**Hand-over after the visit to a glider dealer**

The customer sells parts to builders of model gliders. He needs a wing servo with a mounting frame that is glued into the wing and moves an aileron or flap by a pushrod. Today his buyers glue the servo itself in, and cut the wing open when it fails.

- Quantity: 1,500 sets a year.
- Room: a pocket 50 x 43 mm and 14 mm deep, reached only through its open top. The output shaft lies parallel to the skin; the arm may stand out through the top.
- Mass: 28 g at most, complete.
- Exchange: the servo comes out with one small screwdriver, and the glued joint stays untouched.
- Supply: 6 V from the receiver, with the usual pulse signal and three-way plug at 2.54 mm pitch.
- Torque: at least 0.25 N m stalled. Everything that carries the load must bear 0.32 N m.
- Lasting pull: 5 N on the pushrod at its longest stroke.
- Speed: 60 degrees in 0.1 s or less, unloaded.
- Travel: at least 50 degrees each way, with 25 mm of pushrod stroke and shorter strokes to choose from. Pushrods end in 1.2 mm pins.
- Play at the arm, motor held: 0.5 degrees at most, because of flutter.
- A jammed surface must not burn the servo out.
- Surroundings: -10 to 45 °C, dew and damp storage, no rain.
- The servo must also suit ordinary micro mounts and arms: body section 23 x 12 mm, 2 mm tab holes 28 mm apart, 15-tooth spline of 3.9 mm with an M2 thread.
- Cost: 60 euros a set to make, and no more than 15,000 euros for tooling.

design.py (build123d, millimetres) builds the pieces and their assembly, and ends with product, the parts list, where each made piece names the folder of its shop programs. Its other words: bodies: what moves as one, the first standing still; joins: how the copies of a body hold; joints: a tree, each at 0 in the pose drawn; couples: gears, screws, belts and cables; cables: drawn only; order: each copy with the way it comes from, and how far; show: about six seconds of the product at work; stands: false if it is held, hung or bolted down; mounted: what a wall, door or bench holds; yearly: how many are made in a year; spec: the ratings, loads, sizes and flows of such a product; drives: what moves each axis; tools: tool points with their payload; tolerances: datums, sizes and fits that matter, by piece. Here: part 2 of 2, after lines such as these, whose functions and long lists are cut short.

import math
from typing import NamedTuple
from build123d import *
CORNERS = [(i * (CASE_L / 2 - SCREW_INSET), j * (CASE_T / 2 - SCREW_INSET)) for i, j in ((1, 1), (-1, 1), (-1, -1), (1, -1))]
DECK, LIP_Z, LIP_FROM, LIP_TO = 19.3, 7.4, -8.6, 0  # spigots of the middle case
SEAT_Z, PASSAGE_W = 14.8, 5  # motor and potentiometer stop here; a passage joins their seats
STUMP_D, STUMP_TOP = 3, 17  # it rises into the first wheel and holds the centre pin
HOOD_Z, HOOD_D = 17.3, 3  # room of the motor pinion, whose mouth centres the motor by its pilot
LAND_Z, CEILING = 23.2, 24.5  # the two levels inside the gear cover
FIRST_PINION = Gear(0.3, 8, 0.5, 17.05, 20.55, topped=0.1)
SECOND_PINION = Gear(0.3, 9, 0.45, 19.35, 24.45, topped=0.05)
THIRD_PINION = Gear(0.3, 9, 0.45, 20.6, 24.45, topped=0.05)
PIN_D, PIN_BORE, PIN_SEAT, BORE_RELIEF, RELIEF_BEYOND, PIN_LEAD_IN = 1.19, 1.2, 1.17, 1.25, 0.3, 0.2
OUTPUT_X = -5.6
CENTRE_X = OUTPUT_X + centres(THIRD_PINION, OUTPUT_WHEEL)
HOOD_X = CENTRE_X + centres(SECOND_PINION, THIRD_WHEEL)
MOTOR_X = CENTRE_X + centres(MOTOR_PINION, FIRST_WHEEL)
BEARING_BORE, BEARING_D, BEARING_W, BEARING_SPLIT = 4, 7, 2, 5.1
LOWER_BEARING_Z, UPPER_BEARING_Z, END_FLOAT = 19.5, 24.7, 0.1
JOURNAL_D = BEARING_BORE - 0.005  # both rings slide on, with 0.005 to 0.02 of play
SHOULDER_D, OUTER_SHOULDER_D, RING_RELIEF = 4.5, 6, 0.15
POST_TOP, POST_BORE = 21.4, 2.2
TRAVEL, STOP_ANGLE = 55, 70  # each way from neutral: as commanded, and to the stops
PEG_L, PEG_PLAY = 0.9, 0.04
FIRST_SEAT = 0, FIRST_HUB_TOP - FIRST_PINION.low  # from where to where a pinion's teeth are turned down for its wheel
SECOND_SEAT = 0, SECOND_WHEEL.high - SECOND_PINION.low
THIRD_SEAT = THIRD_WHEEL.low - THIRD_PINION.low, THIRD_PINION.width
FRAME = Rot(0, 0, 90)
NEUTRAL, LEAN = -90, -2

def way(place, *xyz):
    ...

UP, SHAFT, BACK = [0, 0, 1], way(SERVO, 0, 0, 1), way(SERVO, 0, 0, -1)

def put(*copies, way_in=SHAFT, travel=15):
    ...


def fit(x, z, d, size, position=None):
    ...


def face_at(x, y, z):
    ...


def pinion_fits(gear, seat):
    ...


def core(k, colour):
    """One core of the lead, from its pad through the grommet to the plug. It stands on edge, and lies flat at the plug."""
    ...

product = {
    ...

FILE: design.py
    # Rail VM: 4.8 to 6 V from the receiver, 1.4 A stalled, by the red and brown cores (26 AWG) to J1; it feeds the bridge Q1 to Q4 (1.7 A) and regulator U2.
    # Rail 3.3 V: from U2, 10 mA, for controller U1, the transistors' gates and the potentiometer.
    # Motor: the bridge's outputs, by its own two terminals in the board at M1. Pulse: orange core, J1 to U1.
    # Potentiometer: its own three legs in the board at RV1, the wiper to U1's converter. No brake and no stop button: the receiver's switch cuts the supply.
    # The motor bears a stall for 4 s. U1 sees one by the wiper standing still under full drive, and after 1 s falls back to a third; its firmware is not part of this design.
    "cables": [core(1, "#f08c14"), core(0, "#d42a1e"), core(-1, "#5a3220")],
    "order": [
        {"group": "first gear", "steps": [{"put": ["First pinion-1"]}, put("First wheel-1", way_in=BACK)]},
        {"group": "second gear", "steps": [{"put": ["Second pinion-1"]}, put("Second wheel-1", way_in=BACK)]},
        {"group": "third gear", "steps": [{"put": ["Third pinion-1"]}, put("Third wheel-1")]},
        {"group": "output gear", "steps": [{"put": ["Output wheel-1"]}, put("Sensor driver-1", way_in=BACK)]},
        {"group": "lid", "steps": [{"put": ["Bottom cover-1"]}, put("Insulating film-1"), put("Thermal pad-1")]},
        {"group": "servo", "steps": [
            {"put": ["Middle case-1"]},
            # The hood pin stops on its seat's floor, the centre pin on an anvil in the motor's seat.
            put("Centre pin-1", "Hood pin-1"),
            put("Motor can-1", "Motor rotor-1", "Motor pinion-1", way_in=BACK),
            put("Potentiometer-1", "Potentiometer shaft-1", way_in=BACK, travel=20),
            put("@first gear"),
            put("@second gear"),
            put("Bearing inner ring-1", "Bearing outer ring-1"),
            # The blade, in plain view, is turned along the case first; the bearing guides the gear before the driver meets it.
            put("@output gear"),
            put("@third gear"),
            put("Bearing inner ring-2", "Bearing outer ring-2"),
            put("Gear cover-1"),
            # Neutral is trimmed through the board's two pads before the lid goes on.
            put("Control board-1", way_in=BACK),
            put("Grommet-1", way_in=BACK),
            put("@lid", way_in=BACK),
            put(*[f"Case screw-{k + 1}" for k in range(len(CORNERS))], way_in=BACK, travel=25),
            put("Arm-1"),
            put("Arm screw-1"),
        ]},
        {"put": ["Frame-1"]},
        {"put": ["@servo"], "path": [way(FRAME, 0, -PEG_L - 0.05, 0), [0, 0, 20]]},
        put("Left clamp-1", "Right clamp-1", way_in=UP),
        put("Clamp washer-1", "Clamp washer-2", way_in=UP),
        put("Clamp screw-1", "Clamp screw-2", way_in=UP),
        # Plug and grommet come on their lead, which is soldered to the board before that goes in
        put("Plug-1", way_in=UP),
    ],
    # The motor's mesh keeps a contact ratio over 1 until its centres open by 0.07, and these fits open them by 0.06 at most; the steel meshes bear 0.09 and get 0.04.
    # With the motor held the arm has 0.45 degrees of play. Output gear and pinions float by 0.1 to 0.15, of which the faces' places take 0.06 at most.
    # A pinion's bore is sized before the quench, which moves so small a hole by 0.002 and bows it by 0.005 at most.
    "tolerances": {
        "Middle case": {"features": [
            fit(MOTOR_X, SEAT_Z + 0.3, HOOD_D, "H8", 0.02), fit(CENTRE_X, STUMP_TOP - 1, PIN_SEAT, "H8", 0.02), fit(HOOD_X, DECK - 1, PIN_SEAT, "H8", 0.02),
            fit(OUTPUT_X, POST_TOP - 1, JOURNAL_D, "h7", 0.02),
            face_at(CENTRE_X, STUMP_D / 2 - 0.3, STUMP_TOP), face_at(HOOD_X, 2, DECK), face_at(OUTPUT_X, SHOULDER_D / 2 - 0.1, LOWER_BEARING_Z)]},
        "Gear cover": {"features": [
            *(fit(x, CEILING + 0.6, PIN_BORE, "H8", 0.02) for x in (CENTRE_X, HOOD_X)), fit(OUTPUT_X, UPPER_BEARING_Z + 1, BEARING_D, "H7", 0.02),
            face_at(CENTRE_X, 2, CEILING), face_at(OUTPUT_X, OUTER_SHOULDER_D / 2 + 0.2, UPPER_BEARING_Z + BEARING_W + END_FLOAT)]},
        "Output wheel": {"features": [
            fit(0, LOWER_BEARING_Z + 1, BEARING_D, "H6"), fit(0, UPPER_BEARING_Z + 1, JOURNAL_D, "h5", 0.01),
            face_at(OUTER_SHOULDER_D / 2 + 0.2, 0, LOWER_BEARING_Z + BEARING_W), face_at(SHOULDER_D / 2 - 0.1, 0, UPPER_BEARING_Z)]},
        "First pinion": pinion_fits(FIRST_PINION, FIRST_SEAT),
        "Second pinion": pinion_fits(SECOND_PINION, SECOND_SEAT),
        "Third pinion": pinion_fits(THIRD_PINION, THIRD_SEAT),
    },
    "show": [
        {"move": {"output": 45}, "seconds": 1},
        {"move": {"output": -45}, "seconds": 1.5},
        {"move": {"output": TRAVEL - LEAN}, "seconds": 1.2},
        {"move": {"output": -TRAVEL - LEAN}, "seconds": 1.3},
        {"move": {"output": 0}, "seconds": 1},
    ],
    "stands": False,
    "mounted": ["Frame-1"],
    "spec": {
        "grams": 24,  # an estimate: servo 20, frame 3, screws 1
        "volts": 6,
        "loads": [{"joint": "output", "newton_metres": 0.32}],
    },
}
